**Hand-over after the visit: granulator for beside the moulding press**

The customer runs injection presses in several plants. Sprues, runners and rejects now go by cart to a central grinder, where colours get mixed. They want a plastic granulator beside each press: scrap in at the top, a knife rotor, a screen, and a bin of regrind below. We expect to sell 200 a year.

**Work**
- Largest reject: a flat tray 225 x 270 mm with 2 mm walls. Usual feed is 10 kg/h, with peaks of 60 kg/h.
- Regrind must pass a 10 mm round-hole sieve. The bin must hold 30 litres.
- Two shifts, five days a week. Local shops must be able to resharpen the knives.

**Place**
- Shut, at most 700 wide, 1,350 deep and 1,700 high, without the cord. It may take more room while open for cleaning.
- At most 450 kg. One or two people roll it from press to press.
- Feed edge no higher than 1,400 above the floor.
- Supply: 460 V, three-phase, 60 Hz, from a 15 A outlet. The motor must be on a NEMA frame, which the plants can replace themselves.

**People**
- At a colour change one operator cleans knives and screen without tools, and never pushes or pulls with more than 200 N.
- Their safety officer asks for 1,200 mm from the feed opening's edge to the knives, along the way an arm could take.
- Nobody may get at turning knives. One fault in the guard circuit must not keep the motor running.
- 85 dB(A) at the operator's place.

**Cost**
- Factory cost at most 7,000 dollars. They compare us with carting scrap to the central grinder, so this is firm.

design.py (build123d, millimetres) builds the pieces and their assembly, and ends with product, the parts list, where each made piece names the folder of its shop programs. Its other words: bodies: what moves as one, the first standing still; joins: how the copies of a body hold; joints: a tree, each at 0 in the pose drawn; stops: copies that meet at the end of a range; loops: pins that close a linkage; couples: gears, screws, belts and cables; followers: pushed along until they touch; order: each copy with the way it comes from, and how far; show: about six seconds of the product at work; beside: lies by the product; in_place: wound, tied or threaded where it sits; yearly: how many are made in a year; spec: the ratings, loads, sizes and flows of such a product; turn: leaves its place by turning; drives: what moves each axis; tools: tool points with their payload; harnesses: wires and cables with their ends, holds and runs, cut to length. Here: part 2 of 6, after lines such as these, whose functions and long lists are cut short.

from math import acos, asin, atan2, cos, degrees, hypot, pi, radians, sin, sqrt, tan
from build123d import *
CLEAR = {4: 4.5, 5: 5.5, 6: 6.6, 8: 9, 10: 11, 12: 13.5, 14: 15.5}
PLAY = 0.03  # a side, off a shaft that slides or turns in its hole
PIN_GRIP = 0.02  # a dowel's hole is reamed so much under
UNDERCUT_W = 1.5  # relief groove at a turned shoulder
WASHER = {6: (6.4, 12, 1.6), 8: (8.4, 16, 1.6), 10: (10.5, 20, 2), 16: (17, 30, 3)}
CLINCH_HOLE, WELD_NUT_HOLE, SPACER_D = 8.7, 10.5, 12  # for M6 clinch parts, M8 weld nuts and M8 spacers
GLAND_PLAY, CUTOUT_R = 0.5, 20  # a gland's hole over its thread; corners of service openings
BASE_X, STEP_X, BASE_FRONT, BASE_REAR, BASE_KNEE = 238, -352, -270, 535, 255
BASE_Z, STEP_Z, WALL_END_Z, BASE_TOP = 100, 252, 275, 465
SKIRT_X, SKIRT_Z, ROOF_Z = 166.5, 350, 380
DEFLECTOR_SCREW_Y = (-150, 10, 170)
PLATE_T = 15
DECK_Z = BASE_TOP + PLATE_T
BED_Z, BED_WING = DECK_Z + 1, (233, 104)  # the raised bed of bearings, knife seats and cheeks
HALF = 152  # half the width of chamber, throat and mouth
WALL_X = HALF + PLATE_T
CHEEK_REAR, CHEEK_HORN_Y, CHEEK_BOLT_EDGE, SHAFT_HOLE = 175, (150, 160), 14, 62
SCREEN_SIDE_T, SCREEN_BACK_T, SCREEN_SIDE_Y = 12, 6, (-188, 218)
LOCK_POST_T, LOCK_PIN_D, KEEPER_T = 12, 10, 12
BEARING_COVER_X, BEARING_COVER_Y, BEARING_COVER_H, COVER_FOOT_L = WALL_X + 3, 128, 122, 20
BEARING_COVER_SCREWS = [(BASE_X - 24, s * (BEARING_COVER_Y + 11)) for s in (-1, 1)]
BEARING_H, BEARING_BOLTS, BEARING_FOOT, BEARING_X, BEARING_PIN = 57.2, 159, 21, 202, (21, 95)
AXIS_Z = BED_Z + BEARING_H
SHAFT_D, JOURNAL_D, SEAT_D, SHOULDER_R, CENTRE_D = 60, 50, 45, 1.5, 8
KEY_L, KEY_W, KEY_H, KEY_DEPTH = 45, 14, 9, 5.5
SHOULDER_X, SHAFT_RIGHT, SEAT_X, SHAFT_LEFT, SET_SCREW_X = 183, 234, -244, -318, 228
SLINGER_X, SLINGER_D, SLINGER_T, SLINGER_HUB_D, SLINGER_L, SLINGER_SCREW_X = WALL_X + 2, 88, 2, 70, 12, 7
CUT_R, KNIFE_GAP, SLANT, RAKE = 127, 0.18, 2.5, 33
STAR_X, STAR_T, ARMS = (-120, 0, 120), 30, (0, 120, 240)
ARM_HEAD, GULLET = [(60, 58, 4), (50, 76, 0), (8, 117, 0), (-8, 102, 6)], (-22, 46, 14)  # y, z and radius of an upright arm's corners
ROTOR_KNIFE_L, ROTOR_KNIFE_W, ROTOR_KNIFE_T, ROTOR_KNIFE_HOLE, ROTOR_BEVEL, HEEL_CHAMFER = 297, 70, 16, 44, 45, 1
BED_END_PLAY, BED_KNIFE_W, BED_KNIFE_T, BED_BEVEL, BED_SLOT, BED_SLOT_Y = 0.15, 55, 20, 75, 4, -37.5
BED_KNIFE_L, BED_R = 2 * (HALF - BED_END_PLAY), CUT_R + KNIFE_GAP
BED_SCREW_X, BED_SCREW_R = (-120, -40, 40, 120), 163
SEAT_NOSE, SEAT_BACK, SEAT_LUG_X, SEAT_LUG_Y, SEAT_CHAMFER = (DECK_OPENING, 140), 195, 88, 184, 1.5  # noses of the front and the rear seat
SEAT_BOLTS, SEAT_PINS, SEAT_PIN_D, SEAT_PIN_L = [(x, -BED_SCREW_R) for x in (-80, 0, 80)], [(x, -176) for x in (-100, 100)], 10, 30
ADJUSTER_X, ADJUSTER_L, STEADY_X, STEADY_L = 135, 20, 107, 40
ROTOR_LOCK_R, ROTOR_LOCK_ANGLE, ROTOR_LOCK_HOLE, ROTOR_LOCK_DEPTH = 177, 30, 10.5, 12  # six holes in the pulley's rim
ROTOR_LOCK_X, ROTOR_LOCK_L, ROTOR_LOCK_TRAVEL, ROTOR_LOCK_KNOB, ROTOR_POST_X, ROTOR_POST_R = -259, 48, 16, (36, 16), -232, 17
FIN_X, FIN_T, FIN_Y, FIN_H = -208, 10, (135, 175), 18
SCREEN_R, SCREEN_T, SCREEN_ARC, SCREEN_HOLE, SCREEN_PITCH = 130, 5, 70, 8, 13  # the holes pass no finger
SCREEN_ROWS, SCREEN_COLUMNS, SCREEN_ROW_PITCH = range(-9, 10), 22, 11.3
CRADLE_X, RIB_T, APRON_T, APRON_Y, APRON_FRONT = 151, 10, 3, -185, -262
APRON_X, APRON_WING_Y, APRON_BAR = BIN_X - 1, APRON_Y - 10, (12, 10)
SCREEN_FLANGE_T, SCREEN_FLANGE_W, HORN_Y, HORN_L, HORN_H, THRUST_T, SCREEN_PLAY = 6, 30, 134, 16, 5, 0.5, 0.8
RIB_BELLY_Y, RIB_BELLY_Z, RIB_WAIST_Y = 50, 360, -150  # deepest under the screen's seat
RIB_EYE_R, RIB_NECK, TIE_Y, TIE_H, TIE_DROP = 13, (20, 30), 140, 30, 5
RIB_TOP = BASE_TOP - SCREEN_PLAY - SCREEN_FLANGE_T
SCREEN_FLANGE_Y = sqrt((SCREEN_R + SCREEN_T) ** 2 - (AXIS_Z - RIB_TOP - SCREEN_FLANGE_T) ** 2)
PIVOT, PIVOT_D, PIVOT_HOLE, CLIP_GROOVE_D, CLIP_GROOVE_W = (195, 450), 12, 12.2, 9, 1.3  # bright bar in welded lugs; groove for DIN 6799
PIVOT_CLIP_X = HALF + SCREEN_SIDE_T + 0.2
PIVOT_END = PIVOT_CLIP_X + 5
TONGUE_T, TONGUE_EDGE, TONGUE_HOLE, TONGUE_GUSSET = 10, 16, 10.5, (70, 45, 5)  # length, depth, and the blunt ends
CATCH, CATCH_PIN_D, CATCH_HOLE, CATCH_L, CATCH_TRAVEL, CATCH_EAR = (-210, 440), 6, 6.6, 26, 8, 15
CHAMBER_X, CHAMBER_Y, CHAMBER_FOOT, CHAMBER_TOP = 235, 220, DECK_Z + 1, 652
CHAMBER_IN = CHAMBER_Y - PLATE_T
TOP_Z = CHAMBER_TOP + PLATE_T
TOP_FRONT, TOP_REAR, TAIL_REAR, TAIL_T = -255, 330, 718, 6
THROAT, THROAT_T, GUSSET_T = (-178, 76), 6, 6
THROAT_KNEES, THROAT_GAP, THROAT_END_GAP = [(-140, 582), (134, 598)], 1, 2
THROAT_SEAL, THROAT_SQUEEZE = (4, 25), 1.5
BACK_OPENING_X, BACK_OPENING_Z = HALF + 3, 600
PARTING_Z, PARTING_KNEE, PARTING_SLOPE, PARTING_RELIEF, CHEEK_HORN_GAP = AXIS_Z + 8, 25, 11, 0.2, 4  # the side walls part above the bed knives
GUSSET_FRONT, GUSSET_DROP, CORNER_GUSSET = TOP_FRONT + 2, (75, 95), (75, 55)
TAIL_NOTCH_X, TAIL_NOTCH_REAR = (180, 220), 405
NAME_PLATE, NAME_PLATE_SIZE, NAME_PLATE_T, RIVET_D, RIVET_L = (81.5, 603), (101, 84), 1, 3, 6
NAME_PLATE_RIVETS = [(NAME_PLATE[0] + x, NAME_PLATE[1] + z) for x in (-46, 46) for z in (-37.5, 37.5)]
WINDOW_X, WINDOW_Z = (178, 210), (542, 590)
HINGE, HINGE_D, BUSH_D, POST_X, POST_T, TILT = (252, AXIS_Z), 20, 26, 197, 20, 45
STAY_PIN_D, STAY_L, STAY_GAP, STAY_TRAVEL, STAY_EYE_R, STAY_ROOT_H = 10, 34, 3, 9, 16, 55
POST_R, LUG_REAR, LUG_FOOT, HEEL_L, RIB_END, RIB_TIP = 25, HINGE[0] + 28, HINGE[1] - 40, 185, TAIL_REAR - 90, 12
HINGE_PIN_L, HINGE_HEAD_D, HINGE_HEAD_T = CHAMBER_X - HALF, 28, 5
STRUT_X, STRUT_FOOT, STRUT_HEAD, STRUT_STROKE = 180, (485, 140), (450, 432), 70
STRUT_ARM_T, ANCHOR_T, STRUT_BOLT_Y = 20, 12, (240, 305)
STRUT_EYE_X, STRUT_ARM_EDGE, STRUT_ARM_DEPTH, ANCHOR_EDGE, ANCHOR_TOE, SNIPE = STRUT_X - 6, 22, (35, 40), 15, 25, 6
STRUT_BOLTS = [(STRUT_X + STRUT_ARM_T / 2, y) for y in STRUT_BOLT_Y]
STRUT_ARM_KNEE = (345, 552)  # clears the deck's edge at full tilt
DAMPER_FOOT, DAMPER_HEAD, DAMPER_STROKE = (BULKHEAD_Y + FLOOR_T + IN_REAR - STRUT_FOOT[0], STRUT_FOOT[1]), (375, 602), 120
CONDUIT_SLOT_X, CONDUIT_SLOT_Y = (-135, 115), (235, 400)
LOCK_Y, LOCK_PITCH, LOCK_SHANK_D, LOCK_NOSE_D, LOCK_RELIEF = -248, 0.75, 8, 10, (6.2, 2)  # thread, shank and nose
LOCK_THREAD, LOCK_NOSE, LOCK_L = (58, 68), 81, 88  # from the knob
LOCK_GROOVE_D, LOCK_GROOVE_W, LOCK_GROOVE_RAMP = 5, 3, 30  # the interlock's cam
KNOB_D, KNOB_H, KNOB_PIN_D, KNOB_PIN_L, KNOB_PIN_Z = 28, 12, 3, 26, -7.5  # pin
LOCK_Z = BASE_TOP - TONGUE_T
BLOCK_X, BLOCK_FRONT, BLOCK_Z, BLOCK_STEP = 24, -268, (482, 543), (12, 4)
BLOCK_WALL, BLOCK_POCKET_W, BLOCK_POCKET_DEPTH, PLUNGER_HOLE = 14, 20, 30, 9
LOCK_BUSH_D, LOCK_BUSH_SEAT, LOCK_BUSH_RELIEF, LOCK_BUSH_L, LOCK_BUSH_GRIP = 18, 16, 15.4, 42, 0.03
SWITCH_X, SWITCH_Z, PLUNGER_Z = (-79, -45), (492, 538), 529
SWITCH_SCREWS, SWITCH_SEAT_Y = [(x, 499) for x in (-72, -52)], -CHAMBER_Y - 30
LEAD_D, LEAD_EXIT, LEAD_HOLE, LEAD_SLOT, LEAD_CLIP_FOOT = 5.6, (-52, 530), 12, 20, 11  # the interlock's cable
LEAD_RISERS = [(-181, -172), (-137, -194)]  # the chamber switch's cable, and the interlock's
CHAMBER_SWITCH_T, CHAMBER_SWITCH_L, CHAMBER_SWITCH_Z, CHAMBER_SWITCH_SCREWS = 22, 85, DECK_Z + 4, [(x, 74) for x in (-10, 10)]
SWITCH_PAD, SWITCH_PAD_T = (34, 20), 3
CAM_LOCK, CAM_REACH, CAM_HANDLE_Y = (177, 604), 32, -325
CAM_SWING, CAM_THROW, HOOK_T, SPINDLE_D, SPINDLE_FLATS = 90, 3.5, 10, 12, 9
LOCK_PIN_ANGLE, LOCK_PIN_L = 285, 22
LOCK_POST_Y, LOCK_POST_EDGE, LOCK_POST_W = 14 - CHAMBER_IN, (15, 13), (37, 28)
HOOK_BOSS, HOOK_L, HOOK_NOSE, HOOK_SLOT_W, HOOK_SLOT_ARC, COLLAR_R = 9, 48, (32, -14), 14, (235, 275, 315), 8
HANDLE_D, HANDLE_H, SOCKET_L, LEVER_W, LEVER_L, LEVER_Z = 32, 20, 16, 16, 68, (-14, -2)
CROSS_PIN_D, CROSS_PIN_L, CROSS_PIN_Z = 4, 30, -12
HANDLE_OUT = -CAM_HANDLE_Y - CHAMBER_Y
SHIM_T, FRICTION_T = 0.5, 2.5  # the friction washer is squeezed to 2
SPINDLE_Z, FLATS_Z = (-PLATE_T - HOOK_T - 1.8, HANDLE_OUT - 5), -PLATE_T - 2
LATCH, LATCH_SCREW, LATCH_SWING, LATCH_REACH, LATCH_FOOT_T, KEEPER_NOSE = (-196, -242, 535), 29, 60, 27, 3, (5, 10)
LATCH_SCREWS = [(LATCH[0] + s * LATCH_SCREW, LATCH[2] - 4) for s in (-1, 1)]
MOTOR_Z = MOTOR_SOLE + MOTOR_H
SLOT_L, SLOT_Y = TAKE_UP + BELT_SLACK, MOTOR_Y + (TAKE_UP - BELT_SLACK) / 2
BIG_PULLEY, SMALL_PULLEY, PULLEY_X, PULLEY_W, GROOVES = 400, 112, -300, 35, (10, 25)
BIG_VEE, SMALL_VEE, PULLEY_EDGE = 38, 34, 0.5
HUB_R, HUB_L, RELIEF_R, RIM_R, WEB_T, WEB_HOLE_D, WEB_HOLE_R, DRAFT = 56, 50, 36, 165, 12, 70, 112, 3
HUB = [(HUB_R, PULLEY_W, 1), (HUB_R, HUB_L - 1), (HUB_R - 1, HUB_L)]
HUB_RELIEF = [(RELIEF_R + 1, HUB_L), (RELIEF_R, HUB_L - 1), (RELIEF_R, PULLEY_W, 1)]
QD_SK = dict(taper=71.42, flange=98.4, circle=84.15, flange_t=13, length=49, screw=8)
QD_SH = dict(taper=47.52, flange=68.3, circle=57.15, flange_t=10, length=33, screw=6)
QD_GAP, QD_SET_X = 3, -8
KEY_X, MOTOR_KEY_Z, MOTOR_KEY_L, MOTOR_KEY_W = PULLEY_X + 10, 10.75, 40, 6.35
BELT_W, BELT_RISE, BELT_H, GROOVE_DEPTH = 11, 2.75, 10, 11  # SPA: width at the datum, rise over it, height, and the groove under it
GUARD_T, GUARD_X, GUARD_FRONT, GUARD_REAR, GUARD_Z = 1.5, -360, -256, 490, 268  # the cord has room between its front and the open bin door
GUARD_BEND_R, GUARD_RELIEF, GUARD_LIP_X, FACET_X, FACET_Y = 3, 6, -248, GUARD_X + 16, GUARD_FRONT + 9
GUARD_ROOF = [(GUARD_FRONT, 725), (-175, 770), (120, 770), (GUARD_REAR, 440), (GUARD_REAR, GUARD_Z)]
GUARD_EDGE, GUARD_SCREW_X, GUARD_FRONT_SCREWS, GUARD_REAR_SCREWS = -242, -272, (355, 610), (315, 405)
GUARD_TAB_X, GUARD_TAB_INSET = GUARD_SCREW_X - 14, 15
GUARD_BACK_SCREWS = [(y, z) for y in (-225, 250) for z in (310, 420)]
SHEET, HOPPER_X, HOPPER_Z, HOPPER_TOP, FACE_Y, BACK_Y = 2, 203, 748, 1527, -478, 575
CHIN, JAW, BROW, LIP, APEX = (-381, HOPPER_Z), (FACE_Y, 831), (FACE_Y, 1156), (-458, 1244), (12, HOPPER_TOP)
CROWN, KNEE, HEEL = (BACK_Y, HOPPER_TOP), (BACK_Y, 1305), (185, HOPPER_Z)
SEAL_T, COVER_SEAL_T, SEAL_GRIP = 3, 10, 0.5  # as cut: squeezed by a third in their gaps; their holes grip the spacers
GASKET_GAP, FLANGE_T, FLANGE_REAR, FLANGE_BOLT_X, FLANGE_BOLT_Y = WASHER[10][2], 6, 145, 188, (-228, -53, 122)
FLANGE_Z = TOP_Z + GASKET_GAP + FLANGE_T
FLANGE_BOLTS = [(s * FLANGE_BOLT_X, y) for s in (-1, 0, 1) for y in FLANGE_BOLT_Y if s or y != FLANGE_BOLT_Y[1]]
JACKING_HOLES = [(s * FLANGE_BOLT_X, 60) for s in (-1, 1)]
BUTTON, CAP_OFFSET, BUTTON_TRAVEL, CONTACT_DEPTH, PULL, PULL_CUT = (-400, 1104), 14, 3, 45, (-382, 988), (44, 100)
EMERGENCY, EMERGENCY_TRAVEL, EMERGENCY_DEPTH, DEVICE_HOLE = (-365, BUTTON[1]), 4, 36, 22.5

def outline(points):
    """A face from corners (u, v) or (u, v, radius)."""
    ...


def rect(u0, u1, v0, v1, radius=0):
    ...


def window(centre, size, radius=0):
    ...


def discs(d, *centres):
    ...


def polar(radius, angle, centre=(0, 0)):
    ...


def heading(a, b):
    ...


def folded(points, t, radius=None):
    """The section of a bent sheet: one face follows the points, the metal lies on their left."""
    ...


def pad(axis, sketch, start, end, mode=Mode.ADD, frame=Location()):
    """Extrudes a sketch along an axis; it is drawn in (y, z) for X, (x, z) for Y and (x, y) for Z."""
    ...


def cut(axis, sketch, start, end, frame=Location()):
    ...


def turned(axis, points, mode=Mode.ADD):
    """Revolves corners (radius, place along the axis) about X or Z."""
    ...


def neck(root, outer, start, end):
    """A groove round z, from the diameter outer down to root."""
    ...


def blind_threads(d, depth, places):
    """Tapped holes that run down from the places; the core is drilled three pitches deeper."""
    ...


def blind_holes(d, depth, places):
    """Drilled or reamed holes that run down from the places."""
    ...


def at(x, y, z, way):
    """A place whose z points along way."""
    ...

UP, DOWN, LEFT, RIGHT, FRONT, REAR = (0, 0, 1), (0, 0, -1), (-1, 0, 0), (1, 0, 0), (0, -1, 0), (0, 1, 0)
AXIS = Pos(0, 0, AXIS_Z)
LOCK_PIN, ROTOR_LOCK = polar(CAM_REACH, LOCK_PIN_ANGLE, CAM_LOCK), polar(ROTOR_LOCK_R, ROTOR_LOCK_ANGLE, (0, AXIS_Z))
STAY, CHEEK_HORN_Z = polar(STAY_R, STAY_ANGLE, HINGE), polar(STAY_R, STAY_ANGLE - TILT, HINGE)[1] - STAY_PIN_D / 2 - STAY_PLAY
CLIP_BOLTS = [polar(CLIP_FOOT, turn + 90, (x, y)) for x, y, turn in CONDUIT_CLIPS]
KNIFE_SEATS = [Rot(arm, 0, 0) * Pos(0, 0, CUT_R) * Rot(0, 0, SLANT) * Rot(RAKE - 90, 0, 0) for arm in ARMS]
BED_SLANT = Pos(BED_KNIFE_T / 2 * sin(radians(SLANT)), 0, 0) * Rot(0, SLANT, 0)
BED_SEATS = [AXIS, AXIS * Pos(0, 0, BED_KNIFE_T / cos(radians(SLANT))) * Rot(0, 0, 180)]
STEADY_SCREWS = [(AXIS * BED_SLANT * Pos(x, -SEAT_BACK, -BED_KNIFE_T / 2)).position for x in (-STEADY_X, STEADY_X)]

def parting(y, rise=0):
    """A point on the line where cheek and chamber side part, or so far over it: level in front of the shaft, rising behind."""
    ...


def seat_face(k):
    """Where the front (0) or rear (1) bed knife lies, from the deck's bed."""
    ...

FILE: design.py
def knife_seat(k):
    """Bolted and dowelled to the deck; two lugs behind the knife take its adjusters."""
    face = seat_face(k)
    with BuildPart() as p:
        pad("X", rect(-SEAT_BACK, -SEAT_NOSE[k], 0, 2 * BEARING_H), -HALF, HALF)
        cut("X", outline([(0, 0), (-SEAT_LUG_Y, 0), (-SEAT_LUG_Y, BED_KNIFE_T), (SEAT_CHAMFER - SEAT_BACK, BED_KNIFE_T), (-SEAT_BACK, BED_KNIFE_T - SEAT_CHAMFER),
                          (-SEAT_BACK, CUT_R), (0, CUT_R)]), -WALL_X, WALL_X, face)
        cut("X", rect(-SEAT_BACK, -SEAT_LUG_Y, 0, BED_KNIFE_T), -SEAT_LUG_X, SEAT_LUG_X, face)
        cut("Y", discs(8, *[(s * ADJUSTER_X, BED_KNIFE_T / 2) for s in (-1, 1)]), -SEAT_BACK, -SEAT_LUG_Y, face)
        blind_threads(12, 23, [face * Pos(bolt, -BED_SCREW_R, 0) for bolt in BED_SCREW_X] + [at(*bolt, 0, DOWN) for bolt in SEAT_BOLTS])
        blind_holes(SEAT_PIN_D, SEAT_PIN_L - PLATE_T + 3, [at(*pin, 0, DOWN) for pin in SEAT_PINS])
        blind_threads(10, 18, [at(s * HALF, -SEAT_NOSE[k] - CHEEK_BOLT_EDGE, CHEEK_BOLT_EDGE, (s, 0, 0)) for s in (-1, 1)])
    return p.part


def make_front_knife_seat():
    return knife_seat(0)


def make_rear_knife_seat():  # set back to bare the knife's underside, which cuts
    return knife_seat(1)


def make_screen_side():
    ear = CATCH[0] - CATCH_EAR, CATCH[1] - CATCH_EAR
    with BuildPart() as p:
        pad("X", rect(*SCREEN_SIDE_Y, ROOF_Z, BASE_TOP), 0, SCREEN_SIDE_T)
        pad("X", outline([(SCREEN_SIDE_Y[0], BASE_TOP), (ear[0], BASE_TOP), (*ear, CATCH_EAR), (SCREEN_SIDE_Y[0], ear[1])]), 0, SCREEN_SIDE_T)  # takes the cradle's catch
        cut("X", discs(PIVOT_HOLE, PIVOT) + discs(CATCH_HOLE, CATCH), 0, SCREEN_SIDE_T)
        blind_threads(5, 11, [at(SCREEN_SIDE_T / 2, y, ROOF_Z, DOWN) for y in DEFLECTOR_SCREW_Y])
    return p.part


def make_screen_back():
    with BuildPart() as p:
        pad("Y", rect(-HALF, HALF, ROOF_Z, BASE_TOP), SCREEN_SIDE_Y[1] - SCREEN_BACK_T, SCREEN_SIDE_Y[1])
    return p.part


def make_hinge_post():
    y, z = HINGE
    with BuildPart() as p:
        pad("X", outline([(y - POST_R, DECK_Z), (y + POST_R, DECK_Z), (y + POST_R, z + POST_R, POST_R), (y - POST_R, z + POST_R, POST_R)]), 0, POST_T)
        cut("X", discs(BUSH_D, HINGE), 0, POST_T)
    return p.part


def hinge_pin_outline():
    r, head = HINGE_D / 2 - PLAY, HINGE_HEAD_D / 2
    return [(r - 1.5, HINGE_PIN_L), (r, HINGE_PIN_L - 3), (r, 0), (head, 0), (head, 1 - HINGE_HEAD_T), (head - 1, -HINGE_HEAD_T)]


def make_hinge_pin():
    with BuildPart() as p:
        turned("Z", [(0, HINGE_PIN_L), *hinge_pin_outline(), (0, -HINGE_HEAD_T)])
        neck(HINGE_D - 1, HINGE_D, 0, UNDERCUT_W)
    return p.part


def make_lock_post():
    inner, top = LOCK_PIN[0] - LOCK_POST_EDGE[0], LOCK_PIN[1] + LOCK_POST_EDGE[1]
    foot, head = [inner + width for width in LOCK_POST_W]
    with BuildPart() as p:
        pad("Y", outline([(inner, DECK_Z), (foot, DECK_Z), (head, top, 6), (inner, top, 6)]), LOCK_POST_Y, LOCK_POST_Y + LOCK_POST_T)
        cut("Y", discs(LOCK_PIN_D - PIN_GRIP, LOCK_PIN), -CHAMBER_IN, 0)
    return p.part


def make_rotor_lock_post():
    (y, z), r = ROTOR_LOCK, ROTOR_POST_R
    with BuildPart() as p:
        pad("X", outline([(y - r, DECK_Z), (y + r, DECK_Z), (y + r, z + r, r), (y - r, z + r, r)]), 0, LOCK_POST_T)
        cut("X", discs(16, ROTOR_LOCK), 0, LOCK_POST_T)
    return p.part


def make_latch_keeper():
    y, z = LATCH[1], LATCH[2] - LATCH_REACH
    front, rear, top = y + KEEPER_NOSE[0], y + KEEPER_NOSE[0] + KEEPER_T, z + KEEPER_NOSE[1]
    with BuildPart() as p:
        pad("X", outline([(front, DECK_Z), (rear, DECK_Z), (rear, top, 3), (y, top, 5), (y, z, 1), (front, z)]), -KEEPER_T / 2, KEEPER_T / 2)
    return p.part


def make_bearing_cover():  # wall, roof and two ends: with deck and chamber they shut the shaft's end in
    top, y, bend = DECK_Z + BEARING_COVER_H, BEARING_COVER_Y, 2 * SHEET
    with BuildSketch() as knock_out:  # over the shaft's end
        Circle(JOURNAL_D / 2 + SHEET)
        Circle(JOURNAL_D / 2, mode=Mode.SUBTRACT)
        Rectangle(2 * JOURNAL_D, 2 * SHEET, mode=Mode.SUBTRACT)
    with BuildPart() as p:
        pad("Z", folded([(BEARING_COVER_X, -y), (BASE_X, -y), (BASE_X, y), (BEARING_COVER_X, y)], SHEET), DECK_Z + bend, top - bend)
        pad("Y", folded([(BASE_X, DECK_Z + 1), (BASE_X, top), (BEARING_COVER_X, top)], SHEET), bend + 1 - y, y - bend - 1)
        for s in (-1, 1):
            foot = [(s * (y - SHEET), DECK_Z + 2 * bend), (s * (y - SHEET), DECK_Z), (s * (y + COVER_FOOT_L), DECK_Z)]
            pad("X", folded(foot[::s], SHEET), BEARING_COVER_X, BASE_X - 2 * bend)
        cut("Z", discs(CLEAR[6], *BEARING_COVER_SCREWS), DECK_Z, DECK_Z + SHEET)
        cut("Z", discs(18, (BEARING_X, 0)), top - SHEET, top)  # for the grease gun
        cut("X", knock_out.faces(), BASE_X - SHEET, BASE_X, AXIS)
    return p.part


# ---------------------------------------------------------------- screen and cradle

def screen_row(k):
    """Where the holes of row k lie along x; odd rows are staggered."""
    count = SCREEN_COLUMNS - k % 2
    return [(n - (count - 1) / 2) * SCREEN_PITCH for n in range(count)]


def make_screen():
    middle = SCREEN_R + SCREEN_T / 2
    with BuildPart() as p:
        with BuildSketch(Plane.XY.rotated((-90 - SCREEN_ARC, 0, 0))):
            with Locations((0, middle)):
                Rectangle(2 * CRADLE_X, SCREEN_T)
        revolve(axis=Axis.X, revolution_arc=2 * SCREEN_ARC)
        with Locations([Rot(degrees(k * SCREEN_ROW_PITCH / middle), 0, 0) * Pos(x, 0, -middle) for k in SCREEN_ROWS for x in screen_row(k)]):
            Cylinder(SCREEN_HOLE / 2, 2 * SCREEN_T, mode=Mode.SUBTRACT)
    return p.part


def make_screen_flange():
    with BuildPart() as p:
        pad("Z", rect(-CRADLE_X, CRADLE_X, 0, SCREEN_FLANGE_W), 0, SCREEN_FLANGE_T)
        cut("Z", [rect(s * (CRADLE_X - RIB_T - SCREEN_PLAY), s * CRADLE_X, HORN_Y - SCREEN_FLANGE_Y - SCREEN_PLAY, SCREEN_FLANGE_W) for s in (-1, 1)], 0, SCREEN_FLANGE_T)
    return p.part


def make_cradle_rib():
    (y, z), r = PIVOT, RIB_EYE_R
    with BuildPart() as p:
        pad("X", outline([(APRON_Y, ROOF_Z), (RIB_WAIST_Y, ROOF_Z, 40), *[(s * RIB_BELLY_Y, RIB_BELLY_Z, 40) for s in (-1, 1)], (y + r, z - 10, r), (y + r, z + r, r),
                          (y - RIB_NECK[0], z + r), (y - RIB_NECK[1], RIB_TOP), (APRON_Y, RIB_TOP)]), 0, RIB_T)
        pad("X", [rect(s * HORN_Y, s * (HORN_Y + HORN_L), RIB_TOP, RIB_TOP + HORN_H) for s in (-1, 1)], 0, RIB_T)  # horns locate the screen
        cut("X", discs(2 * (SCREEN_R + SCREEN_T), (0, AXIS_Z)), 0, RIB_T)
        cut("X", discs(PIVOT_HOLE, PIVOT), 0, RIB_T)
    return p.part


def make_cradle_tie():
    with BuildPart() as p:
        pad("X", rect(TIE_Y, TIE_Y + RIB_T, RIB_TOP - TIE_DROP - TIE_H, RIB_TOP - TIE_DROP), RIB_T - CRADLE_X, CRADLE_X - RIB_T)
    return p.part


def make_cradle_apron():  # front wall of the screen chamber, and the roof over the front of the bin
    with BuildPart() as p:
        pad("X", folded([(APRON_FRONT, ROOF_Z), (APRON_Y, ROOF_Z), (APRON_Y, BASE_TOP - SCREEN_PLAY)], APRON_T), -CRADLE_X, CRADLE_X)
        pad("Z", rect(-APRON_X, APRON_X, APRON_FRONT, APRON_WING_Y), ROOF_Z, ROOF_Z + APRON_T)
    return p.part


def make_apron_bar():  # stiffens the apron where it is wider than the cradle
    (wide, high), z = APRON_BAR, ROOF_Z + APRON_T
    with BuildPart() as p:
        pad("X", rect(APRON_WING_Y - wide, APRON_WING_Y, z, z + high), -APRON_X, APRON_X)
    return p.part


def make_cradle_tongue():  # its free edge is the grip by which the cradle is lowered and lifted
    root, tip = APRON_Y - APRON_T, LOCK_Y - TONGUE_EDGE
    with BuildPart() as p:
        pad("Z", outline([(-CRADLE_X, root), (-CRADLE_X, tip, 5), (CRADLE_X, tip, 5), (CRADLE_X, root)]), LOCK_Z, BASE_TOP)
        cut("Z", discs(TONGUE_HOLE, (0, LOCK_Y)), LOCK_Z, BASE_TOP)
    return p.part


def make_tongue_gusset():  # in line with a rib, it carries the tongue's load into it; the left one takes the catch
    root, (length, depth, end) = APRON_Y - APRON_T, TONGUE_GUSSET
    with BuildPart() as p:
        pad("X", outline([(root, LOCK_Z), (root - length, LOCK_Z), (root - length, LOCK_Z - end), (root - end, LOCK_Z - depth), (root, LOCK_Z - depth)]), 0, RIB_T)
        cut("X", discs(12, CATCH), 0, RIB_T)
    return p.part


def make_cradle_rod():
    r, root, near, far = PIVOT_D / 2, CLIP_GROOVE_D / 2, PIVOT_CLIP_X, PIVOT_CLIP_X + CLIP_GROOVE_W
    half = [(r, near), (root, near), (root, far), (r, far), (r, PIVOT_END - 1), (r - 1, PIVOT_END), (0, PIVOT_END)]
    with BuildPart() as p:
        turned("X", [(radius, -place) for radius, place in half[::-1]] + half)
    return p.part


def lock_screw_ends():
    """The outlines of the nose with the thread behind it, and of the knob's end."""
    nose, r, (_, top) = LOCK_NOSE_D / 2, LOCK_SHANK_D / 2, LOCK_THREAD
    return [(1, LOCK_L), (nose, LOCK_NOSE), (nose, top), (5.5, top), (6, top - 0.5)], [(r - 1, -KNOB_H), (r, 1 - KNOB_H)]


def lock_groove():
    """The corners of the groove in the nose, in which the interlock's plunger lies when the screw is home."""
    middle, root, flank = PLUNGER_Z - LOCK_Z, LOCK_GROOVE_W / 2, (LOCK_NOSE_D - LOCK_GROOVE_D) / 2 / tan(radians(LOCK_GROOVE_RAMP))
    return [(LOCK_NOSE_D / 2, middle - root - flank), (LOCK_GROOVE_D / 2, middle - root), (LOCK_GROOVE_D / 2, middle + root), (LOCK_NOSE_D / 2, middle + root + flank)]


def make_lock_screw():
    """Clamps cradle, deck and chamber together; captive in the tongue between its knob and its M12 x 0.75 thread.

    Its groove's flank forces the interlock open within 8 turns; its thread lets the chamber go after 55: by then the rotor has run down.
    """
    tip, foot = lock_screw_ends()
    with BuildPart() as p:
        turned("Z", [(0, LOCK_L), *tip, (6, LOCK_THREAD[0]), (LOCK_SHANK_D / 2, LOCK_THREAD[0]), *foot[::-1], (0, -KNOB_H)])
        turned("Z", lock_groove(), Mode.SUBTRACT)
        neck(LOCK_RELIEF[0], LOCK_SHANK_D, -LOCK_RELIEF[1], 0)
        cut("X", discs(KNOB_PIN_D, (0, KNOB_PIN_Z)), -KNOB_D, KNOB_D)
    return p.part


def knob_outline():
    r = KNOB_D / 2
    return [(r - 1, 0), (r, -1), (r, 1 - KNOB_H), (r - 1, -KNOB_H)]


def make_lock_knob():  # knurled; screwed on and pinned once the screw has gone down through the tongue
    with BuildPart() as p:
        turned("Z", [(0, 0), *knob_outline(), (0, -KNOB_H)])
        cut("Z", discs(LOCK_SHANK_D), -KNOB_H, 0)
        cut("X", discs(KNOB_PIN_D - PIN_GRIP, (0, KNOB_PIN_Z)), -KNOB_D, KNOB_D)
    return p.part


# ---------------------------------------------------------------- rotor and knives

def shaft_ends(stock=0):
    """The outlines of the pulley's end and the free end, each from its face to the body; stock is left for grinding."""
    body, journal, seat = SHAFT_D / 2 - PLAY, JOURNAL_D / 2 - 0.01 + stock, SEAT_D / 2 + stock
    free = [(journal - 1, SHAFT_RIGHT), (journal, SHAFT_RIGHT - 2), (journal, SHOULDER_X, SHOULDER_R - stock), (body - 0.5, SHOULDER_X), (body, SHOULDER_X - 0.5)]
    driven = [(SEAT_D / 2 - 1.5, SHAFT_LEFT), (seat, SHAFT_LEFT + 1.5 + stock), (seat, SEAT_X, 1 - stock), (journal - 1, SEAT_X), (journal, SEAT_X + 2)]
    return driven + [(radius, -place, *fillet) for radius, place, *fillet in free[2:]], free


def make_rotor_shaft():
    driven, free = shaft_ends()
    centre = CENTRE_D / 2 / tan(radians(30))
    with BuildPart() as p:
        turned("X", [(0, SHAFT_LEFT + centre), (CENTRE_D / 2, SHAFT_LEFT), *driven, *free[::-1], (CENTRE_D / 2, SHAFT_RIGHT), (0, SHAFT_RIGHT - centre)])
        cut("Z", window((KEY_X, 0), (KEY_L, KEY_W), KEY_W / 2), SEAT_D / 2 - KEY_DEPTH, SEAT_D / 2)  # keyed shaft 45
    return p.part


def slinger_outline():
    hub = SLINGER_HUB_D / 2
    return [(hub - 0.5, SLINGER_L), (hub, SLINGER_L - 0.5), (hub, SLINGER_T, 0.8), (SLINGER_D / 2, SLINGER_T), (SLINGER_D / 2, 0)]


def make_slinger():  # runs close to the side wall, and throws what creeps along the shaft clear of the bearing
    with BuildPart() as p:
        turned("X", [(SHAFT_D / 2, SLINGER_L - 0.5), (SHAFT_D / 2 + 0.5, SLINGER_L), *slinger_outline(), (SHAFT_D / 2 + 0.5, 0), (SHAFT_D / 2, 0.5)])
        cut("Z", discs(5, (SLINGER_SCREW_X, 0)), 0, SLINGER_HUB_D / 2)
    return p.part


def star_outline(x):
    """Three arms that follow the knives' slant at x along the shaft."""
    lead = x * tan(radians(SLANT))
    arm = [*[(y + lead, z, r) for y, z, r in ARM_HEAD], GULLET]
    return outline([(*polar(hypot(y, z), degrees(atan2(z, y)) + a), r) for a in ARMS for y, z, r in arm])


def star_seats(x):
    """The bolt holes in the knife seats of the star at x."""
    return [Pos(-x, 0, 0) * seat * Pos(x, ROTOR_KNIFE_HOLE, 0) for seat in KNIFE_SEATS]


def star(x):
    with BuildPart() as p:
        pad("X", star_outline(x), -STAR_T / 2, STAR_T / 2)
        cut("X", discs(SHAFT_D), -STAR_T, STAR_T)
        for seat in star_seats(x):
            cut("Z", rect(-STAR_T, STAR_T, -ROTOR_KNIFE_HOLE - 10, ROTOR_KNIFE_W - ROTOR_KNIFE_HOLE), 0, 40, seat)
        blind_threads(12, 26, star_seats(x))
    return p.part


def make_left_star():
    return star(STAR_X[0])


def make_middle_star():
    return star(STAR_X[1])


def make_right_star():
    return star(STAR_X[2])


def make_rotor_knife():  # its edge lies along x; the chamfer at the heel clears the seat's corner
    w, t = ROTOR_KNIFE_W, ROTOR_KNIFE_T
    with BuildPart() as p:
        pad("X", outline([(0, 0), (w - HEEL_CHAMFER, 0), (w, HEEL_CHAMFER), (w, t), (t / tan(radians(ROTOR_BEVEL)), t)]), -ROTOR_KNIFE_L / 2, ROTOR_KNIFE_L / 2)
        cut("Z", discs(CLEAR[12], *[(x, ROTOR_KNIFE_HOLE) for x in STAR_X]), 0, t)
    return p.part


def bed_slot(x=0):
    return window((x, BED_SLOT_Y), (CLEAR[12], CLEAR[12] + BED_SLOT), CLEAR[12] / 2)


def make_bed_knife():
    """Relieved behind the edge; slots take up regrinding. With the chamber open it is set to a feeler gauge on the rotor's knives, and bolted down with the gauge in place."""
    z = BED_KNIFE_T / 2
    with BuildPart() as p:
        pad("X", outline([(0, z), (-BED_KNIFE_W, z), (-BED_KNIFE_W, -z), (-BED_KNIFE_T / tan(radians(BED_BEVEL)), -z)]), -WALL_X, WALL_X)
        pad("X", window((0, 0), (2 * CUT_R, 2 * CUT_R)), -BED_KNIFE_L / 2, BED_KNIFE_L / 2, Mode.INTERSECT, Rot(0, -SLANT, 0))  # its ends are ground parallel to the cheeks
        cut("Z", [bed_slot(x) for x in BED_SCREW_X], -z, z)
    return p.part


# ---------------------------------------------------------------- upper chamber

def make_chamber_front():  # its seams to the right side and gusset stop 25 short of the spindle
    span, (x, z) = (-CHAMBER_Y, -CHAMBER_IN), LEAD_EXIT
    with BuildPart() as p:
        pad("Y", rect(-CHAMBER_X, CHAMBER_X, CHAMBER_FOOT, CHAMBER_TOP), *span)
        cut("Y", [rect(s * WINDOW_X[0], s * WINDOW_X[1], *WINDOW_Z, 2) for s in (-1, 1)], *span)
        cut("Y", discs(20, *[(a.X, a.Z) for a in STEADY_SCREWS]), *span)  # these screws bear on the knife seat, and take up the hinge's play
        cut("Y", discs(SPINDLE_D, CAM_LOCK), *span)
        cut("Y", discs(4, *SWITCH_SCREWS) + discs(5, *LATCH_SCREWS) + discs(RIVET_D, *NAME_PLATE_RIVETS), *span)
        cut("Y", window((x - LEAD_SLOT / 2, z), (LEAD_SLOT + LEAD_HOLE, LEAD_HOLE), LEAD_HOLE / 2), *span)  # the interlock slides into its block with its cable in this slot
    return p.part


def make_name_plate():
    with BuildPart() as p:
        pad("Y", window(NAME_PLATE, NAME_PLATE_SIZE, 2), -CHAMBER_Y - NAME_PLATE_T, -CHAMBER_Y)
        cut("Y", discs(RIVET_D + 0.4, *NAME_PLATE_RIVETS), -CHAMBER_Y - NAME_PLATE_T, -CHAMBER_Y)
    return p.part


def make_chamber_back():
    with BuildPart() as p:
        pad("Y", rect(-CHAMBER_X, CHAMBER_X, CHAMBER_FOOT, CHAMBER_TOP), CHAMBER_IN, CHAMBER_Y)
        cut("Y", rect(-BACK_OPENING_X, BACK_OPENING_X, BASE_TOP - CUTOUT_R, BACK_OPENING_Z, CUTOUT_R), CHAMBER_IN, CHAMBER_Y)  # swings over the rear knife seat
    return p.part


def make_chamber_side(stock=0):
    """Its foot is milled with the hinge's bores after welding. It bears on the cheek in front of the shaft only, far from the hinge"""
    foot, crest = [y - CHEEK_HORN_GAP for y in CHEEK_HORN_Y]
    sole = [parting(y, -stock) for y in (-CHAMBER_IN, PARTING_KNEE)] + [parting(y, PARTING_RELIEF - stock) for y in (PARTING_KNEE, foot)]
    with BuildPart() as p:
        pad("X", outline([*sole, parting(foot, CHEEK_HORN_GAP), (crest, BACK_OPENING_Z, 5), (CHAMBER_IN, BACK_OPENING_Z), (CHAMBER_IN, CHAMBER_TOP), (-CHAMBER_IN, CHAMBER_TOP)]), 0, PLATE_T)
        cut("X", discs(4, *[(LEAD_RISERS[0][1] + y, CHAMBER_SWITCH_Z + z) for y, z in CHAMBER_SWITCH_SCREWS]), 0, PLATE_T)  # the left side takes the chamber switch
        cut("X", discs(SHAFT_HOLE, (0, AXIS_Z)), 0, PLATE_T)
    return p.part


def make_switch_pad():  # keeps the chamber switch clear of the cheek
    with BuildPart() as p:
        pad("Z", window((0, CHAMBER_SWITCH_SCREWS[0][1]), SWITCH_PAD, 2), -SWITCH_PAD_T, 0)
        cut("Z", discs(CLEAR[4], *CHAMBER_SWITCH_SCREWS), -SWITCH_PAD_T, 0)
    return p.part


def make_catch_bracket():  # carries the catch that holds the hopper open
    (y, z), r = STAY, STAY_EYE_R
    with BuildPart() as p:
        pad("X", outline([(CHAMBER_IN, z - r), (CHAMBER_IN, z - r + STAY_ROOT_H), (y - r, z + r - 4, 12), (y - r, z - r, r)]), 0, RIB_T)
        cut("X", discs(16, STAY), 0, RIB_T)
    return p.part


def make_rotor_lock_fin():  # comes down behind the rotor lock's drawn knob; on a knob that is let in it lands square, and the chamber stays open
    with BuildPart() as p:
        pad("X", outline([(FIN_Y[0], 0), (FIN_Y[0], -FIN_H, 2), (FIN_Y[1], -FIN_H, 2), (FIN_Y[1], 0)]), 0, FIN_T)
    return p.part


def make_tail_rib():  # carries the tail; its heel lands flat on the deck at full tilt
    heel = polar(HINGE[1] - DECK_Z, TILT - 90, HINGE)
    under = TOP_Z - TAIL_T
    with BuildPart() as p:
        pad("X", outline([(CHAMBER_Y, heel[1]), heel, polar(HEEL_L, TILT, heel), (RIB_END, under - RIB_TIP), (RIB_END, under),
                          (TOP_REAR, under), (TOP_REAR, CHAMBER_TOP), (CHAMBER_Y, CHAMBER_TOP)]), 0, PLATE_T)
        cut("X", discs(HINGE_D, HINGE) + discs(8, DAMPER_HEAD), 0, PLATE_T)  # the right rib takes the damper
    return p.part


def make_hinge_lug():
    y, z = HINGE
    with BuildPart() as p:
        pad("X", outline([(CHAMBER_Y, LUG_FOOT), (LUG_REAR, LUG_FOOT, POST_R), (LUG_REAR, CHAMBER_TOP), (CHAMBER_Y, CHAMBER_TOP)]), 0, PLATE_T)
        cut("X", discs(HINGE_D, HINGE), 0, PLATE_T)
        cut("Y", discs(6, (PLATE_T / 2, z)), y, LUG_REAR)  # a set screw keeps the pin
    return p.part


def throat_frame(rear, z, t, hole, inset=0):
    """Top plate, gasket and hopper flange share the throat, the bolts and the holes for the two switches' cables."""
    x, front = CHAMBER_X - inset, TOP_FRONT + inset
    pad("Z", outline([(-x, front, 12), (x, front, 12), (x, rear - inset), (-x, rear - inset)]), z, z + t)
    cut("Z", [rect(-HALF - inset, HALF + inset, THROAT[0] - inset, THROAT[1] + inset), *discs(hole, *FLANGE_BOLTS), *discs(CLEAR[10], *LEAD_RISERS)], z, z + t)


def make_chamber_top():  # eye bolts in its M10 holes lift the chamber
    with BuildPart() as p:
        throat_frame(TOP_REAR, CHAMBER_TOP, PLATE_T, 10)
        cut("Z", discs(CLEAR[10], *STRUT_BOLTS), CHAMBER_TOP, TOP_Z)
        cut("Z", rect(*CONDUIT_SLOT_X, *CONDUIT_SLOT_Y, CUTOUT_R), CHAMBER_TOP, TOP_Z)  # passes the conduits
    return p.part


def make_tail_plate():
    with BuildPart() as p:
        pad("Z", outline([(-CHAMBER_X, TOP_REAR), (CHAMBER_X, TOP_REAR), (CHAMBER_X, TAIL_REAR, 5), (-CHAMBER_X, TAIL_REAR, 5)]), TOP_Z - TAIL_T, TOP_Z)
        cut("Z", [rect(s * TAIL_NOTCH_X[0], s * TAIL_NOTCH_X[1], CHAMBER_Y, TAIL_NOTCH_REAR, 5) for s in (-1, 1)], CHAMBER_TOP, TOP_Z)
        cut("Z", rect(*CONDUIT_SLOT_X, *CONDUIT_SLOT_Y, CUTOUT_R), CHAMBER_TOP, TOP_Z)  # passes the conduits
        cut("Z", discs(6, *CLIP_BOLTS), CHAMBER_TOP, TOP_Z)
    return p.part


def throat_plate(points, seat):  # leads from the throat to a bed knife, and ends just over it
    with BuildPart() as p:
        pad("X", folded(points, THROAT_T), -HALF, HALF)
        cut("Z", rect(-WALL_X, WALL_X, -CHAMBER_Y, 0), -BEARING_H, THROAT_GAP, seat * BED_SLANT)
        cut("Y", [rect(s * (HALF - THROAT_END_GAP), s * HALF, BED_Z, parting(points[1][0] + THROAT_T, THROAT_END_GAP)[1]) for s in (-1, 1)], -CHAMBER_Y, CHAMBER_Y)  # clears the cheeks
    return p.part


def make_front_throat_plate():
    knee = THROAT_KNEES[0]
    return throat_plate([(knee[0], AXIS_Z - BED_KNIFE_T), knee, (THROAT[0], CHAMBER_TOP)], BED_SEATS[0])


def make_rear_throat_plate():
    knee = THROAT_KNEES[1]
    return throat_plate([(THROAT[1] + 2, CHAMBER_TOP - 4.5), knee, (knee[0], AXIS_Z)], BED_SEATS[1])

def make_throat_seal():  # behind a throat plate's foot, squeezed on the knife and between the cheeks
    (t, height), squeeze = THROAT_SEAL, THROAT_SQUEEZE
    with BuildPart() as p:
        pad("X", rect(-t, 0, -squeeze, height - squeeze), -WALL_X, WALL_X, frame=BED_SLANT)
        pad("X", window((0, 0), (CUT_R, CUT_R)), -HALF - squeeze / 2, HALF + squeeze / 2, Mode.INTERSECT)
    return p.part


def make_front_gusset():
    tip, root = [CHAMBER_TOP - drop for drop in GUSSET_DROP]
    with BuildPart() as p:
        pad("X", outline([(-CHAMBER_Y, CHAMBER_TOP), (GUSSET_FRONT, CHAMBER_TOP), (GUSSET_FRONT, tip), (-CHAMBER_Y, root)]), 0, PLATE_T)
    return p.part


def make_corner_gusset():
    rear, foot = CORNER_GUSSET[0] - CHAMBER_IN, CHAMBER_TOP - CORNER_GUSSET[1]
    with BuildPart() as p:
        pad("X", outline([(-CHAMBER_IN, CHAMBER_TOP), (-CHAMBER_IN, foot), (rear, foot, 15), (rear, CHAMBER_TOP)]), 0, GUSSET_T)
    return p.part


def make_strut_arm():  # the strut passes dead centre just after the hopper's weight does: it lifts before, and holds back after
    (y, z), front, (nose, waist) = STRUT_HEAD, CHAMBER_Y + 5, STRUT_ARM_DEPTH
    with BuildPart() as p:
        pad("X", outline([(front, CHAMBER_TOP), (front, CHAMBER_TOP - nose, 5), (STRUT_BOLT_Y[1] - 20, CHAMBER_TOP - waist, 30), (*STRUT_ARM_KNEE, 60),
                          (y - 5, z - STRUT_ARM_EDGE, 12), (y + STRUT_ARM_EDGE, z - 5, 12), (STRUT_ARM_KNEE[0] + 55, STRUT_ARM_KNEE[1], 60), (TOP_REAR - 5, CHAMBER_TOP)]), 0, STRUT_ARM_T)
        cut("X", discs(8, STRUT_HEAD), 0, STRUT_ARM_T)
        blind_threads(10, 18, [Pos(STRUT_ARM_T / 2, y, CHAMBER_TOP) for y in STRUT_BOLT_Y])
    return p.part


def lock_block_sketches():
    """Its outline, its pocket and its higher foot, about the pocket's middle."""
    height, rise = BLOCK_Z[1] - BLOCK_Z[0], BLOCK_STEP[1]
    return window((0, 0), (2 * BLOCK_X, height), 2), window((0, 0), (BLOCK_POCKET_W, height - 2 * BLOCK_WALL), 3.5), window((0, rise / 2), (2 * BLOCK_X, height + rise), 2)


def make_lock_block():
    block, pocket, foot = [Pos(0, sum(BLOCK_Z) / 2) * sketch for sketch in lock_block_sketches()]
    with BuildPart() as p:
        pad("Y", block, BLOCK_FRONT, -CHAMBER_Y)
        pad("Y", foot, -CHAMBER_Y - BLOCK_STEP[0], -CHAMBER_Y)
        cut("Y", pocket, BLOCK_FRONT, BLOCK_FRONT + BLOCK_POCKET_DEPTH)
        cut("Z", discs(LOCK_BUSH_SEAT, (0, LOCK_Y)), *BLOCK_Z)
        cut("Z", discs(LOCK_BUSH_D + 1, (0, LOCK_Y)), BLOCK_Z[0] + BLOCK_WALL, BLOCK_Z[1])
        cut("X", discs(PLUNGER_HOLE, (LOCK_Y, PLUNGER_Z)), -BLOCK_X, 0)
    return p.part


def lock_bush_outline():
    seat, r = (LOCK_BUSH_SEAT + LOCK_BUSH_GRIP) / 2, LOCK_BUSH_D / 2
    return [(seat - 0.5, 0), (seat, 1), (seat, BLOCK_WALL), (r, BLOCK_WALL), (r, LOCK_BUSH_L)]


def make_lock_bush():  # the lock screw's long nut; its pull draws the shoulder into the block
    with BuildPart() as p:
        turned("Z", [(6, 0), *lock_bush_outline(), (6, LOCK_BUSH_L)])
        neck(LOCK_BUSH_RELIEF, LOCK_BUSH_D, BLOCK_WALL - UNDERCUT_W, BLOCK_WALL)
    return p.part


def spindle_ends():
    """The outlines of the hook's end and the handle's, each from its face to the collar; z runs outward from the wall's face."""
    (inner, outer), r, shoulder = SPINDLE_Z, SPINDLE_D / 2 - PLAY, HANDLE_OUT - HANDLE_H
    return [(r - 0.5, inner), (r, inner + 0.5), (r, SHIM_T), (COLLAR_R, SHIM_T)], [(r - 1, outer), (r, outer - 1), (r, shoulder), (COLLAR_R, shoulder)]


def make_lock_spindle():  # two flats drive the hook
    hook, handle = spindle_ends()
    with BuildPart() as p:
        turned("Z", [(0, SPINDLE_Z[0]), *hook, *handle[::-1], (0, SPINDLE_Z[1])])
        neck(SPINDLE_D - 1, SPINDLE_D, handle[-1][1], handle[-1][1] + UNDERCUT_W)
        cut("Z", [rect(s * (SPINDLE_FLATS / 2 - PLAY), s * COLLAR_R, -COLLAR_R, COLLAR_R) for s in (-1, 1)], SPINDLE_Z[0], FLATS_Z)
        blind_threads(6, 14, [at(0, 0, SPINDLE_Z[0], DOWN)])
        cut("X", discs(CROSS_PIN_D, (0, HANDLE_OUT + CROSS_PIN_Z)), -COLLAR_R, COLLAR_R)
    return p.part


def handle_outline():
    with BuildSketch() as s:
        Circle(HANDLE_D / 2)
        add(rect(-LEVER_W / 2, LEVER_W / 2, -LEVER_L, 0, 3))
        fillet(s.vertices().filter_by_position(Axis.Y, -HANDLE_D / 2, -1), 6.5)
    return s.face()


def make_lock_handle():
    lever = handle_outline()
    with BuildPart() as p:
        pad("Z", discs(HANDLE_D), -HANDLE_H, 0)
        pad("Z", lever, *LEVER_Z)
        cut("Z", discs(SPINDLE_D), -HANDLE_H, SOCKET_L - HANDLE_H)
        cut("X", discs(CROSS_PIN_D - PIN_GRIP, (0, CROSS_PIN_Z)), -HANDLE_D, HANDLE_D)
    return p.part


def hook_slot(stock=0):
    """The cam slot, which lies off the spindle's centre: its outer wall takes the pin 1.5 high or low, draws the chamber down, and locks itself."""
    wall, centre = hypot(CAM_THROW, CAM_REACH) + LOCK_PIN_D / 2, polar(CAM_THROW, LOCK_PIN_ANGLE - 90)
    with BuildSketch() as s:
        SlotArc(Edge.make_three_point_arc(*[polar(wall - HOOK_SLOT_W / 2, a, centre) for a in HOOK_SLOT_ARC]), HOOK_SLOT_W - 2 * stock)
    return s.face()


def hook_outline():
    return outline([(-HOOK_BOSS, HOOK_BOSS, 9), (-HOOK_BOSS, -HOOK_L, 5), (HOOK_NOSE[0], -HOOK_L, 20), (*HOOK_NOSE, 10), (HOOK_BOSS, HOOK_BOSS, 9)])


def make_lock_hook():  # swings under the lock post's pin from outside
    slot = hook_slot()
    with BuildPart() as p:
        pad("Z", hook_outline(), 0, HOOK_T)
        cut("Z", slot, 0, HOOK_T)
        with BuildSketch():
            Circle(SPINDLE_D / 2)
            Rectangle(SPINDLE_FLATS, SPINDLE_D, mode=Mode.INTERSECT)
        extrude(amount=HOOK_T, mode=Mode.SUBTRACT)
    return p.part


# ---------------------------------------------------------------- pulleys and guard

def qd_screws(qd):
    return [polar(qd["circle"] / 2, a) for a in (30, 150, 270)]


def qd_taper(qd):
    """The two ends of a QD hub's 1 in 16 taper."""
    return [((qd["taper"] - (QD_GAP + x) / 16) / 2, x) for x in (PULLEY_EDGE, PULLEY_W)]


def belt_grooves(datum, angle):
    """The corners of two SPA grooves."""
    rim, floor, flank = datum / 2 + BELT_RISE, datum / 2 - GROOVE_DEPTH, tan(radians(angle / 2))
    top, root = BELT_W / 2 + BELT_RISE * flank, BELT_W / 2 - GROOVE_DEPTH * flank
    return [[(rim, x - top), (floor, x - root), (floor, x + root), (rim, x + top)] for x in GROOVES]


def pulley_body(datum, angle, qd, hub=()):
    grooves = [corner for groove in belt_grooves(datum, angle) for corner in groove]
    rim, edge, (mouth, end) = grooves[0][0], PULLEY_EDGE, qd_taper(qd)
    turned("X", [mouth, (mouth[0] + edge, 0), (rim - edge, 0), (rim, edge), *grooves, (rim, PULLEY_W - edge), (rim - edge, PULLEY_W), *hub, end])
    blind_threads(qd["screw"], 24, [at(0, y, z, LEFT) for y, z in qd_screws(qd)])


def pulley_web():
    """The cast hollows on both sides of the web and its six holes, drafted from the parting in its middle."""
    middle, slope = PULLEY_W / 2, tan(radians(DRAFT))
    for way in (-1, 1):
        floor, out = middle + way * WEB_T / 2, middle + way * HUB_L
        lean = slope * abs(out - floor)
        turned("X", [(HUB_R + 5 - lean, out), (HUB_R + 5, floor, 5), (RIM_R, floor, 5), (RIM_R + lean, out)], Mode.SUBTRACT)
        holes = discs(WEB_HOLE_D, *[polar(WEB_HOLE_R, a) for a in range(0, 360, 60)])
        extrude([at(middle, 0, 0, (way, 0, 0)) * hole for hole in holes], amount=WEB_T, taper=-DRAFT, mode=Mode.SUBTRACT)


def make_rotor_pulley():  # its heavy rim is the flywheel
    with BuildPart() as p:
        pulley_body(BIG_PULLEY, BIG_VEE, QD_SK, HUB + HUB_RELIEF)  # QD hub SK
        pulley_web()
        blind_holes(ROTOR_LOCK_HOLE, ROTOR_LOCK_DEPTH, [at(PULLEY_W, *polar(ROTOR_LOCK_R, ROTOR_LOCK_ANGLE + a), RIGHT) for a in range(0, 360, 60)])
    return p.part


def make_motor_pulley():
    with BuildPart() as p:
        pulley_body(SMALL_PULLEY, SMALL_VEE, QD_SH)  # QD hub SH
    return p.part


def guard_outline():
    return outline([(GUARD_FRONT, GUARD_Z), GUARD_ROOF[0], *[(*corner, 2 * GUARD_T) for corner in GUARD_ROOF[1:-1]], GUARD_ROOF[-1]])


def make_guard_back():
    x, front, rear, tip, inset = -BASE_X, GUARD_FRONT + GUARD_T, GUARD_REAR - GUARD_T, GUARD_TAB_X, GUARD_TAB_INSET
    with BuildPart() as p:
        pad("X", guard_outline(), x - SHEET, x)
        cut("X", [rect(GUARD_FRONT, front + GUARD_RELIEF, GUARD_Z, HOPPER_TOP), rect(rear - GUARD_RELIEF, GUARD_REAR, GUARD_Z, HOPPER_TOP)], x - SHEET, x)
        pad("Z", folded([(tip, front), (x, front), (x, front + 10)], SHEET), GUARD_Z + inset, GUARD_ROOF[0][1] - inset)
        pad("Z", folded([(x, rear - 10), (x, rear), (tip, rear)], SHEET), GUARD_Z + inset, GUARD_ROOF[3][1] - inset)
        cut("X", [*discs(JOURNAL_D + 6, (0, AXIS_Z)), window((SLOT_Y, MOTOR_Z), (SLOT_L + 2 * CUTOUT_R, 2 * CUTOUT_R), CUTOUT_R), *discs(CLEAR[8], *GUARD_BACK_SCREWS)], x - SHEET, x)
        cut("X", discs(22, ROTOR_LOCK), x - SHEET, x)
        cut("Y", discs(WELD_NUT_HOLE, *[(GUARD_SCREW_X, z) for z in GUARD_FRONT_SCREWS]), front, front + SHEET)
        cut("Y", discs(WELD_NUT_HOLE, *[(GUARD_SCREW_X, z) for z in GUARD_REAR_SCREWS]), rear - SHEET, rear)
    return p.part


def make_guard_cover():
    x, front, foot, brow = GUARD_X, FACET_Y + GUARD_RELIEF, GUARD_Z + GUARD_RELIEF, GUARD_ROOF[0][1] - GUARD_T
    with BuildPart() as p:
        pad("X", guard_outline(), x, x + GUARD_T)
        cut("X", [rect(GUARD_FRONT, front, GUARD_Z, HOPPER_TOP), rect(front, GUARD_REAR, GUARD_Z, foot)], x, x + GUARD_T)
        pad("Z", folded([(x, front), (x, FACET_Y), (FACET_X, GUARD_FRONT), (GUARD_LIP_X, GUARD_FRONT)], GUARD_T, GUARD_BEND_R), foot, brow)
        pad("Y", rect(FACET_X + GUARD_BEND_R, GUARD_LIP_X, GUARD_Z, foot), GUARD_FRONT, GUARD_FRONT + GUARD_T)
        pad("Y", folded([(x, foot), (x, GUARD_Z), (GUARD_EDGE, GUARD_Z)], GUARD_T, GUARD_BEND_R), front, GUARD_REAR - GUARD_T)
        pad("Z", rect(FACET_X, GUARD_EDGE, GUARD_FRONT + GUARD_RELIEF, front), GUARD_Z, GUARD_Z + GUARD_T)
        cut("Y", discs(CLEAR[8], *[(GUARD_SCREW_X, z) for z in GUARD_FRONT_SCREWS]), GUARD_FRONT, GUARD_FRONT + GUARD_T)
    return p.part


def make_guard_top():
    slope = heading(*GUARD_ROOF[:2])
    with BuildPart() as p:
        pad("X", folded(GUARD_ROOF[::-1], GUARD_T), GUARD_X + GUARD_T, GUARD_EDGE)
        cut("Z", outline([(GUARD_X, 0), (FACET_X, 0), (GUARD_X, (FACET_Y - GUARD_FRONT) / cos(radians(slope)))]), -GUARD_T, 0, Pos(0, *GUARD_ROOF[0]) * Rot(slope, 0, 0))
        cut("Y", discs(CLEAR[8], *[(GUARD_SCREW_X, z) for z in GUARD_REAR_SCREWS]), GUARD_REAR - GUARD_T, GUARD_REAR)
    return p.part


# ---------------------------------------------------------------- hopper

def make_gasket():  # the flange is bolted down on steel washers that lie in its holes
    with BuildPart() as p:
        throat_frame(FLANGE_REAR, TOP_Z - (SEAL_T - GASKET_GAP) / 2, SEAL_T, WASHER[10][1] - SEAL_GRIP, inset=1)
    return p.part


def make_hopper_flange():
    with BuildPart() as p:
        throat_frame(FLANGE_REAR, TOP_Z + GASKET_GAP, FLANGE_T, CLEAR[10])
        cut("Z", discs(10, *JACKING_HOLES), TOP_Z, FLANGE_Z)  # two flange bolts, screwed in here, jack the hopper off its gasket
    return p.part


def hopper_side(device):
    pad("X", outline([(*CHIN, 4), (*JAW, 4), (*BROW, 4), LIP, (*APEX, 4), CROWN, (*KNEE, 4), (*HEEL, 4)]), 0, SHEET)
    cut("X", window(PULL, PULL_CUT, 3), 0, SHEET)
    cut("X", discs(DEVICE_HOLE, device), 0, SHEET)  # 22 hole
